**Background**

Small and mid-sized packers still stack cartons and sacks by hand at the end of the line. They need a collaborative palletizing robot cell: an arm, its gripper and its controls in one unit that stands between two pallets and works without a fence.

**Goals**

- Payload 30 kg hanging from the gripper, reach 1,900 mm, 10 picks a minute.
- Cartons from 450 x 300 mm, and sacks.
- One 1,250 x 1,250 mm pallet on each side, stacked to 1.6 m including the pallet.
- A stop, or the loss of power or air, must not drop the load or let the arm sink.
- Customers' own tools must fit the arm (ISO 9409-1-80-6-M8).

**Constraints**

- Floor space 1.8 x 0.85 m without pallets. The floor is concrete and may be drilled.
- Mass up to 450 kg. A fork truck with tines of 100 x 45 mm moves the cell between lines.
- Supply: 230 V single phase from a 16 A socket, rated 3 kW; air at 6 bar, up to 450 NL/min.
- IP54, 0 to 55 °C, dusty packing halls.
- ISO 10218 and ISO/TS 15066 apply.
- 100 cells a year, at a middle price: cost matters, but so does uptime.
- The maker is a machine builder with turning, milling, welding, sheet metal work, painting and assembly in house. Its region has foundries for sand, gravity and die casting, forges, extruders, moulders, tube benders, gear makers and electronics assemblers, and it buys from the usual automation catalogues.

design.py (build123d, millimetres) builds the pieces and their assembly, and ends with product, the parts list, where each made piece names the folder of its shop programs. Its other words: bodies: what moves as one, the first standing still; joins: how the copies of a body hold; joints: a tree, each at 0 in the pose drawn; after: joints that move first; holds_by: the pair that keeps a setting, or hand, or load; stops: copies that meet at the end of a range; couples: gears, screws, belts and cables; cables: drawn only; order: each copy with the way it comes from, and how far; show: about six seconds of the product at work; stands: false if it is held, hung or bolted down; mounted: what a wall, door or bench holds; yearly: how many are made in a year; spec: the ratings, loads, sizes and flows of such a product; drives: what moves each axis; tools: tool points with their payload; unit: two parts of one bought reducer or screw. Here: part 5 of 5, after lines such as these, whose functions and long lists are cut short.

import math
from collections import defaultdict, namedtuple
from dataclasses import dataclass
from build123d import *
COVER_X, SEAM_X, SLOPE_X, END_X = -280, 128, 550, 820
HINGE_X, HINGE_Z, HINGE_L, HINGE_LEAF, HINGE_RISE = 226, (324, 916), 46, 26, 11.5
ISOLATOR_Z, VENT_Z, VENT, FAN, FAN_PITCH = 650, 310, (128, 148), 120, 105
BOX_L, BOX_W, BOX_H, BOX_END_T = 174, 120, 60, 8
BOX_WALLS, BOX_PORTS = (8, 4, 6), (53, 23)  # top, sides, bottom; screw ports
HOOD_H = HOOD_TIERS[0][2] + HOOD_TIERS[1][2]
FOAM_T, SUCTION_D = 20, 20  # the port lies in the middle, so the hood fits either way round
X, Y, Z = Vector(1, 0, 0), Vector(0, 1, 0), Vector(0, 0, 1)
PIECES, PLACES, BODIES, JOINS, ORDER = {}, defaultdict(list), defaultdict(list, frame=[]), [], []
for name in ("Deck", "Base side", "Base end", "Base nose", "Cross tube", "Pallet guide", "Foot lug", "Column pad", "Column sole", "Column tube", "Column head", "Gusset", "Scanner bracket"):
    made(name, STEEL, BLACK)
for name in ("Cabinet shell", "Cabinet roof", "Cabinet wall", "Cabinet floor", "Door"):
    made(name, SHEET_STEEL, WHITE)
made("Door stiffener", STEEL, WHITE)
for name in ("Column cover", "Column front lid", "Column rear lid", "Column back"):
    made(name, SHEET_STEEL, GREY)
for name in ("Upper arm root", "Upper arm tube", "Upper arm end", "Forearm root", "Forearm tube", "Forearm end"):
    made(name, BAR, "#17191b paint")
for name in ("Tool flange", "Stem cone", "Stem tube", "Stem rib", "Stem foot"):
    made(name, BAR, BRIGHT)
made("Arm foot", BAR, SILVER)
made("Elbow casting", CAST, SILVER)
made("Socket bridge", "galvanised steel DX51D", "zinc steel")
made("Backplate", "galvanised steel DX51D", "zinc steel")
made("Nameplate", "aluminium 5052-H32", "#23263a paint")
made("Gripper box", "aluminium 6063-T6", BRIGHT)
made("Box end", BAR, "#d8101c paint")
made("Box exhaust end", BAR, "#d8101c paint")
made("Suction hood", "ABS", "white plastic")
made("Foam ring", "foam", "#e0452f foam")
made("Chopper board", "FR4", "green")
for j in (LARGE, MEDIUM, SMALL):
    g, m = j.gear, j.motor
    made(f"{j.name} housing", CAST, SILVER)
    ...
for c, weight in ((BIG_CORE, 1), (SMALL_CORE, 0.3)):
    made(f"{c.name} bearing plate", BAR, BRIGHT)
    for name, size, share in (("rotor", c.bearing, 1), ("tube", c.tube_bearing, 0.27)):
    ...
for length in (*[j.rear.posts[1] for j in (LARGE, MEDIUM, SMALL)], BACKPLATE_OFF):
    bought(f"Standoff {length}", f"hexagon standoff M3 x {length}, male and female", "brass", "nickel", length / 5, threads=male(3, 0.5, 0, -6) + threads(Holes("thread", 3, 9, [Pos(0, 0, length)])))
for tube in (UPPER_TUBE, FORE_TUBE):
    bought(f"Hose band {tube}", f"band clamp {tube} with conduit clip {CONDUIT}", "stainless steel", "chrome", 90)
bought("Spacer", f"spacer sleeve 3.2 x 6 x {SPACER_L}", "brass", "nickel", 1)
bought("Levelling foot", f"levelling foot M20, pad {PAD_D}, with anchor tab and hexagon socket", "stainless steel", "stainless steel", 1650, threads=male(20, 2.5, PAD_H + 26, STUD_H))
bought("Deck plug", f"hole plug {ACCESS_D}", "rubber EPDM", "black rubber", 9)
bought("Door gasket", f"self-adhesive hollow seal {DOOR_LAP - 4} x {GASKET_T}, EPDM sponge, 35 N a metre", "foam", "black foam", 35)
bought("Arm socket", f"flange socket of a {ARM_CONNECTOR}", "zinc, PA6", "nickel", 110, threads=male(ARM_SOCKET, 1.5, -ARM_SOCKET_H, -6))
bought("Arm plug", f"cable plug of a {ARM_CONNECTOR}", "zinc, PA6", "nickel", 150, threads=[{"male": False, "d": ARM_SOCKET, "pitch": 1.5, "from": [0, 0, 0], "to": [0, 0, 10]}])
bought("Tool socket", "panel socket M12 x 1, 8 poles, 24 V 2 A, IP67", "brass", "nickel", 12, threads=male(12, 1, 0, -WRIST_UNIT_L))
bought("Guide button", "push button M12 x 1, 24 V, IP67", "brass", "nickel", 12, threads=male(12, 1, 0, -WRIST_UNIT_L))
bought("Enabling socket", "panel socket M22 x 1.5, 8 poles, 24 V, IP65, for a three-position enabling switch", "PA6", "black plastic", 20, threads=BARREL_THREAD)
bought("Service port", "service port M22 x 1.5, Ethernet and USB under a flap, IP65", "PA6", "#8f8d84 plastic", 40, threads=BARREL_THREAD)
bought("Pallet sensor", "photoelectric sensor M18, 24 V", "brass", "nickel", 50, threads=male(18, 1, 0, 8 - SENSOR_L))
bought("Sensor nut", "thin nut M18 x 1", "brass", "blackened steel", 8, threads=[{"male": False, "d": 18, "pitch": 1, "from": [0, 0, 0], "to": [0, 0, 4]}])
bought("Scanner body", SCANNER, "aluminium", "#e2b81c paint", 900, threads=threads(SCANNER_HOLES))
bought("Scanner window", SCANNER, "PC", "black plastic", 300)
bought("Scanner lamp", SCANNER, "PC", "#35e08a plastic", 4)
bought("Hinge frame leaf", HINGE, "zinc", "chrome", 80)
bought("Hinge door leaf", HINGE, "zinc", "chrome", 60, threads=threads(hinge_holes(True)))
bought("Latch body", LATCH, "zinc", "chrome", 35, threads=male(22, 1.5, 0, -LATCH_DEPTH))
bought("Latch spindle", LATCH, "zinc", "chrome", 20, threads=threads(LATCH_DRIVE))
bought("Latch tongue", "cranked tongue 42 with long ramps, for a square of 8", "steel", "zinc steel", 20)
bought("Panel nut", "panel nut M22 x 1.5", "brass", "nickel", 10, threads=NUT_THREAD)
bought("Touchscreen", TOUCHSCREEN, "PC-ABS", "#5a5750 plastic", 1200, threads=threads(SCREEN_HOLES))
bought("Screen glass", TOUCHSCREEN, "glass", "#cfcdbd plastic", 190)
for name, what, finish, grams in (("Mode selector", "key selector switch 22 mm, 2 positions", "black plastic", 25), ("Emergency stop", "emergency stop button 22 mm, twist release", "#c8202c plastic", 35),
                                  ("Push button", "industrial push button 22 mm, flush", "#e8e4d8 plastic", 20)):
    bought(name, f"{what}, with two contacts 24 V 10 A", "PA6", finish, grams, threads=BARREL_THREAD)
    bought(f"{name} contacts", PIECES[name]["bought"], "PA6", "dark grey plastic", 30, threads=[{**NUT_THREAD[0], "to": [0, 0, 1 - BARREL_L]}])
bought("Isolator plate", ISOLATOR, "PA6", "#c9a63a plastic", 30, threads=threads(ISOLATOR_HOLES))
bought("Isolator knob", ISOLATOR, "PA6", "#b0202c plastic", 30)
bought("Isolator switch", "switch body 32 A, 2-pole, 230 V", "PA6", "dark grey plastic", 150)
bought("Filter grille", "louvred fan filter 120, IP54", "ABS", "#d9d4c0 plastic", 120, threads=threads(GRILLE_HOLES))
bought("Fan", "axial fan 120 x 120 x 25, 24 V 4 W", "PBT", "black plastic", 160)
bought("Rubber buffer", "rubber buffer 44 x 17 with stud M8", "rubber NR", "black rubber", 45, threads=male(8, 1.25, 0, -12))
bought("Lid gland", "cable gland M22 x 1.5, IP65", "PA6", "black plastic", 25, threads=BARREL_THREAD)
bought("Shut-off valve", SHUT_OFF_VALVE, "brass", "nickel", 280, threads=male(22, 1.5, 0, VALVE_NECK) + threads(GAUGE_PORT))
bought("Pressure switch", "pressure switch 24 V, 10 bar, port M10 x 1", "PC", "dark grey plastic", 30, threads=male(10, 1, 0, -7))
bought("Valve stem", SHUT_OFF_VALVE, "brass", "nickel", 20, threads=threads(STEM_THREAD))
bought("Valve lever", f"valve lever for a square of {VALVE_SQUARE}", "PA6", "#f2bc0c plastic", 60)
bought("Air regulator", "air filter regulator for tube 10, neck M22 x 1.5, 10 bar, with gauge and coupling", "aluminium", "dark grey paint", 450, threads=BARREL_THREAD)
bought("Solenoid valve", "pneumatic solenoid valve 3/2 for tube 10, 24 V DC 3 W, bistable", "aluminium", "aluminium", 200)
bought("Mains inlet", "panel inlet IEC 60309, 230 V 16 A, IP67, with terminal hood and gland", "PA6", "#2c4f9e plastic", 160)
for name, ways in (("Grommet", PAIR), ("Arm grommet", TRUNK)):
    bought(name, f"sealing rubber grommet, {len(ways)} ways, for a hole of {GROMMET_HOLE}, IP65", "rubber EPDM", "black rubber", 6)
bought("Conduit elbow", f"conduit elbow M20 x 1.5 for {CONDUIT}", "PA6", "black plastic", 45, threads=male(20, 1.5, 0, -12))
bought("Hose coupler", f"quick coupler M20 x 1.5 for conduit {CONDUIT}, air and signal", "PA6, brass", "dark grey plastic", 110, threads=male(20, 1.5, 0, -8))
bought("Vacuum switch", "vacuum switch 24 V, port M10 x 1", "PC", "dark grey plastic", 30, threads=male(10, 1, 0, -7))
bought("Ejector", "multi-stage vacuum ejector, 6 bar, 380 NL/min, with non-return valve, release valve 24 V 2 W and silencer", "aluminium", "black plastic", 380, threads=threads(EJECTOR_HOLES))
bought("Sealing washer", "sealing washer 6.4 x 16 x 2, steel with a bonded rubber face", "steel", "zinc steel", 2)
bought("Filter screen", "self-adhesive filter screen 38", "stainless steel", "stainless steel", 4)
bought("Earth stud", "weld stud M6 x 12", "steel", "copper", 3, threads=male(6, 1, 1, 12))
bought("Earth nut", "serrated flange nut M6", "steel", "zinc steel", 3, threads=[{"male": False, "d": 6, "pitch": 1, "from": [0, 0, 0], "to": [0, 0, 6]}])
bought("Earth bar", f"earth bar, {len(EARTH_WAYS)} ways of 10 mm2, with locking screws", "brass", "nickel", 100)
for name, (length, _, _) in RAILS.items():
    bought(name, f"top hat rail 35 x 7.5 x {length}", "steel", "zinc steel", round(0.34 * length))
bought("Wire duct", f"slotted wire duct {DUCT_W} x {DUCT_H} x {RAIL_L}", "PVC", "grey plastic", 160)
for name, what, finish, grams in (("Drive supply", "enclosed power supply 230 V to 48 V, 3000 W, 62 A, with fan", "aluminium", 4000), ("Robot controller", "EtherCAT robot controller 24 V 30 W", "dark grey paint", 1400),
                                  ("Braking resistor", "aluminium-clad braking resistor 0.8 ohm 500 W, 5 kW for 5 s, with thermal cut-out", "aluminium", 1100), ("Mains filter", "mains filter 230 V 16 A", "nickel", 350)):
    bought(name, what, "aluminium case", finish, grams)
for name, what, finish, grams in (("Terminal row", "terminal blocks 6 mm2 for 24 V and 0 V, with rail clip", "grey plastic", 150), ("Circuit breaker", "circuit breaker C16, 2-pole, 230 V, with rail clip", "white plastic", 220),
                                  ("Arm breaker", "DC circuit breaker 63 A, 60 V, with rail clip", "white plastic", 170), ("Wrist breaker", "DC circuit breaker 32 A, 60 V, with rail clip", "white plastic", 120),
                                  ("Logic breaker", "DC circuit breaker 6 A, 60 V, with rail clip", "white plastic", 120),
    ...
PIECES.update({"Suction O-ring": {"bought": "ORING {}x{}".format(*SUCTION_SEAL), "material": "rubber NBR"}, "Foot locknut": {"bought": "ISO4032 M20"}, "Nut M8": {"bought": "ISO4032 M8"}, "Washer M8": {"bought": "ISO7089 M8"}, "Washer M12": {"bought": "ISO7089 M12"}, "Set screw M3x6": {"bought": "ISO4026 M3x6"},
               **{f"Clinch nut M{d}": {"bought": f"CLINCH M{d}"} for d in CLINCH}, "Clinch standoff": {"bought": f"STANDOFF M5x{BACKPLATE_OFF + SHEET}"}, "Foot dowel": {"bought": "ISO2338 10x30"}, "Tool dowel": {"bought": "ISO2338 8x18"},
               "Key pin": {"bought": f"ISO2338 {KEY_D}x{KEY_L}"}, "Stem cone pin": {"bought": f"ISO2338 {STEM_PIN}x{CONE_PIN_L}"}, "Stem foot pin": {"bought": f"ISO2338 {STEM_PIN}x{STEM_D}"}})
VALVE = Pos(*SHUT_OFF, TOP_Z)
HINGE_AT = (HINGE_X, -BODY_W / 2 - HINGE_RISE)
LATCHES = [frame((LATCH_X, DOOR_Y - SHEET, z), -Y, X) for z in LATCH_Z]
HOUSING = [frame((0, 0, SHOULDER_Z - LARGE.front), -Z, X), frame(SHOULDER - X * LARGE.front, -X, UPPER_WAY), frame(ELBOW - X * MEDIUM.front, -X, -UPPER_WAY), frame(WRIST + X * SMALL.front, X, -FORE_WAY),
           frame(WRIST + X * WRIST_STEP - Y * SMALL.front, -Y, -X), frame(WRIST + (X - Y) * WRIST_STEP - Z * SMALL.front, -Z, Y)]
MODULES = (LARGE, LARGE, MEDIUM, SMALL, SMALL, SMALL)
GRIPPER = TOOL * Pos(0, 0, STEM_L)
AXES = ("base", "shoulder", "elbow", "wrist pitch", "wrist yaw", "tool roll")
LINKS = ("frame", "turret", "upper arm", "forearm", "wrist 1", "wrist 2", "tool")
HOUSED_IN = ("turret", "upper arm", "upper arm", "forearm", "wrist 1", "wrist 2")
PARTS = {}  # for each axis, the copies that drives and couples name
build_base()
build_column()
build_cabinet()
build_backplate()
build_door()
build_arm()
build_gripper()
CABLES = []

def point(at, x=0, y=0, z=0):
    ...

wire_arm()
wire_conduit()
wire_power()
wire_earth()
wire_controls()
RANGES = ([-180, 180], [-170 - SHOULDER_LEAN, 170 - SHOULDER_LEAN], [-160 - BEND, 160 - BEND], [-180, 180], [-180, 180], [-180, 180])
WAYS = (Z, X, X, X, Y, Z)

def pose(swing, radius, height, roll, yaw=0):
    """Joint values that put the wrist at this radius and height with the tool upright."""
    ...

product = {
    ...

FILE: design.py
    "pieces": PIECES,
    "bodies": dict(BODIES),
    "joins": JOINS,
    "joints": [
        *[{"name": axis, "type": "hinge", "on": LINKS[k], "moves": LINKS[k + 1], "at": HOUSING[k].position, "axis": WAYS[k], "range": RANGES[k]} for k, axis in enumerate(AXES)],
        *[{"name": f"{axis} rotor", "type": "hinge", "on": HOUSED_IN[k], "moves": f"{axis} rotor", "at": HOUSING[k].position, "axis": WAYS[k]} for k, axis in enumerate(AXES)],
        {"name": "main switch", "type": "hinge", "on": "frame", "moves": "main switch", "at": [END_X, 0, ISOLATOR_Z], "axis": X, "range": [0, 90], "holds_by": ["Isolator knob-1", "Isolator plate-1"]},
        {"name": "air valve", "type": "hinge", "on": "frame", "moves": "air valve", "at": VALVE.position, "axis": Z, "range": [0, 90], "holds_by": ["Valve stem-1", "Shut-off valve-1"]},
        {"name": "door", "type": "hinge", "on": "frame", "moves": "door", "at": [*HINGE_AT, HINGE_Z[0]], "axis": -Z, "range": [0, 180], "after": {"latch 1": 90, "latch 2": 90}, "holds_by": "hand"},
        *[{"name": f"latch {k + 1}", "type": "hinge", "on": "door", "moves": f"latch {k + 1}", "at": at.position, "axis": Y, "range": [0, 90], "holds_by": [f"Latch tongue-{k + 1}", "Cabinet shell-1"]} for k, at in enumerate(LATCHES)],
    ],
    "stops": [{"joint": "door", "at": 180, "between": ["Hinge door leaf-1", "Hinge frame leaf-1"]}],
    # Base and shoulder turn their housings about a standing output, which reverses the sign.
    "couples": [{"follows": f"{axis} rotor", "drive": axis, "ratio": j.turns * (-1 if k < 2 else 1), "between": PARTS[axis]["gear"], "unit": True} for k, (axis, j) in enumerate(zip(AXES, MODULES))],
    "drives": [{"joint": axis, "by": PARTS[axis]["motor"], "rated": j.rated, "peak": j.gear.peak, "speed": 6 * j.motor.rpm // abs(j.turns), "brake": True} for axis, j in zip(AXES, MODULES)],
    # The load is rated with the tool hanging down; held out level it puts the wrist over its lasting torque, and under its peak.
    "tools": [{"on": "Foam ring-1", "at": point(GRIPPER, 0, 0, BOX_H + HOOD_H + FOAM_T), "payload_kg": 30}],
    # Mains 230 V 16 A: inlet, isolator, breaker, filter; from there to the control supply and the drive supply.
    # Earth: with the mains cable to the bar on the backplate, which earths the units on it; from that bar one conductor each to cabinet, door and the column's bar,
    #   and from there one each to column back and both covers.
    # 48 V 62 A from the drive supply: 63 A breaker, both contactors, the chopper board's studs, the arm's socket, and in 16 mm2 from drive to drive as far as the elbow.
    #   The wrist has a feed of 4 mm2 behind a 32 A breaker of its own. The controller plans each move within 2.4 kW, taken or given back;
    #   the chopper, which stays on the arm's side of the contactors, takes 3.4 kW at 52 V.
    # Beside them run EtherCAT from the robot controller, and the control cable from the safety controller: 24 V for the drives' logic and brakes (6 A breaker), and both channels of safe torque off.
    # Each servo drive feeds its motor by three cores (large 57 A in 10 mm2, medium 33 A in 6 mm2, small 12 A in 1.5 mm2), its 24 V brake and its 5 V encoder board;
    #   the sixth also serves the tool socket and the guide button.
    # 24 V 10 A from the control supply: terminal row, and on to controller, PLC, safety controller, logic breaker and fan. On the PLC: touchscreen, start button, pallet sensors,
    #   pressure switch, vacuum switch, release valve, both valve coils and the gland for the conveyor's lead.
    # On the safety controller, each on inputs of its own: emergency stop, scanner, mode selector, reset button, enabling socket, the contactors' mirror contacts and the resistor's cut-out.
    #   The emergency stop and the cut-out brake the arm, and after 1 s take off both channels, which shuts the brakes, and open both contactors.
    #   The scanner only slows or halts it, under power. With enabling switch and guide button held, one brake at a time is released to free a person.
    # Air 6 bar: regulator, shut-off valve, solenoid valve, column, foot, conduit, ejector. The solenoid valve stays as it is in a stop, so the load is kept.
    #   If the air fails, the ejector's non-return valve shuts, and the pressure switch has the load set down.
    # IP54 is kept by the cabinet, the column's tube, the arm and the inlet's hood, each lead through a sealed entry; the column's cover is only a guard.
    "cables": CABLES,
    "order": ORDER,
    "show": [{"move": pose(-90, 1150, 1600, 90), "seconds": 1.3}, {"move": pose(-90, 1150, 1350, 90), "seconds": 0.6}, {"move": pose(-90, 1100, 1750, 90, 15), "seconds": 0.7},
             {"move": pose(10, 1050, 1550, -90), "seconds": 1.4}, {"move": pose(10, 1000, 950, -90), "seconds": 1}, {"move": dict.fromkeys(AXES, 0), "seconds": 1.2}],
    "stands": False,
    "mounted": [f"Levelling foot-{k + 1}" for k in range(4)],
    "spec": {"grams": 365000, "volts": 230, "watts": 3000, "ip": 54, "celsius": [0, 55], "mates": [["Tool flange-1", "PCD 80"]],
             "flows": [{"of": "air", "bar": 0.8, "in": point(GRIPPER, 0, 0, BOX_H + HOOD_H), "out": point(GRIPPER, 0, 0, BOX_H - BOX_WALLS[2] - 6), "bore": 2.5}]},
}
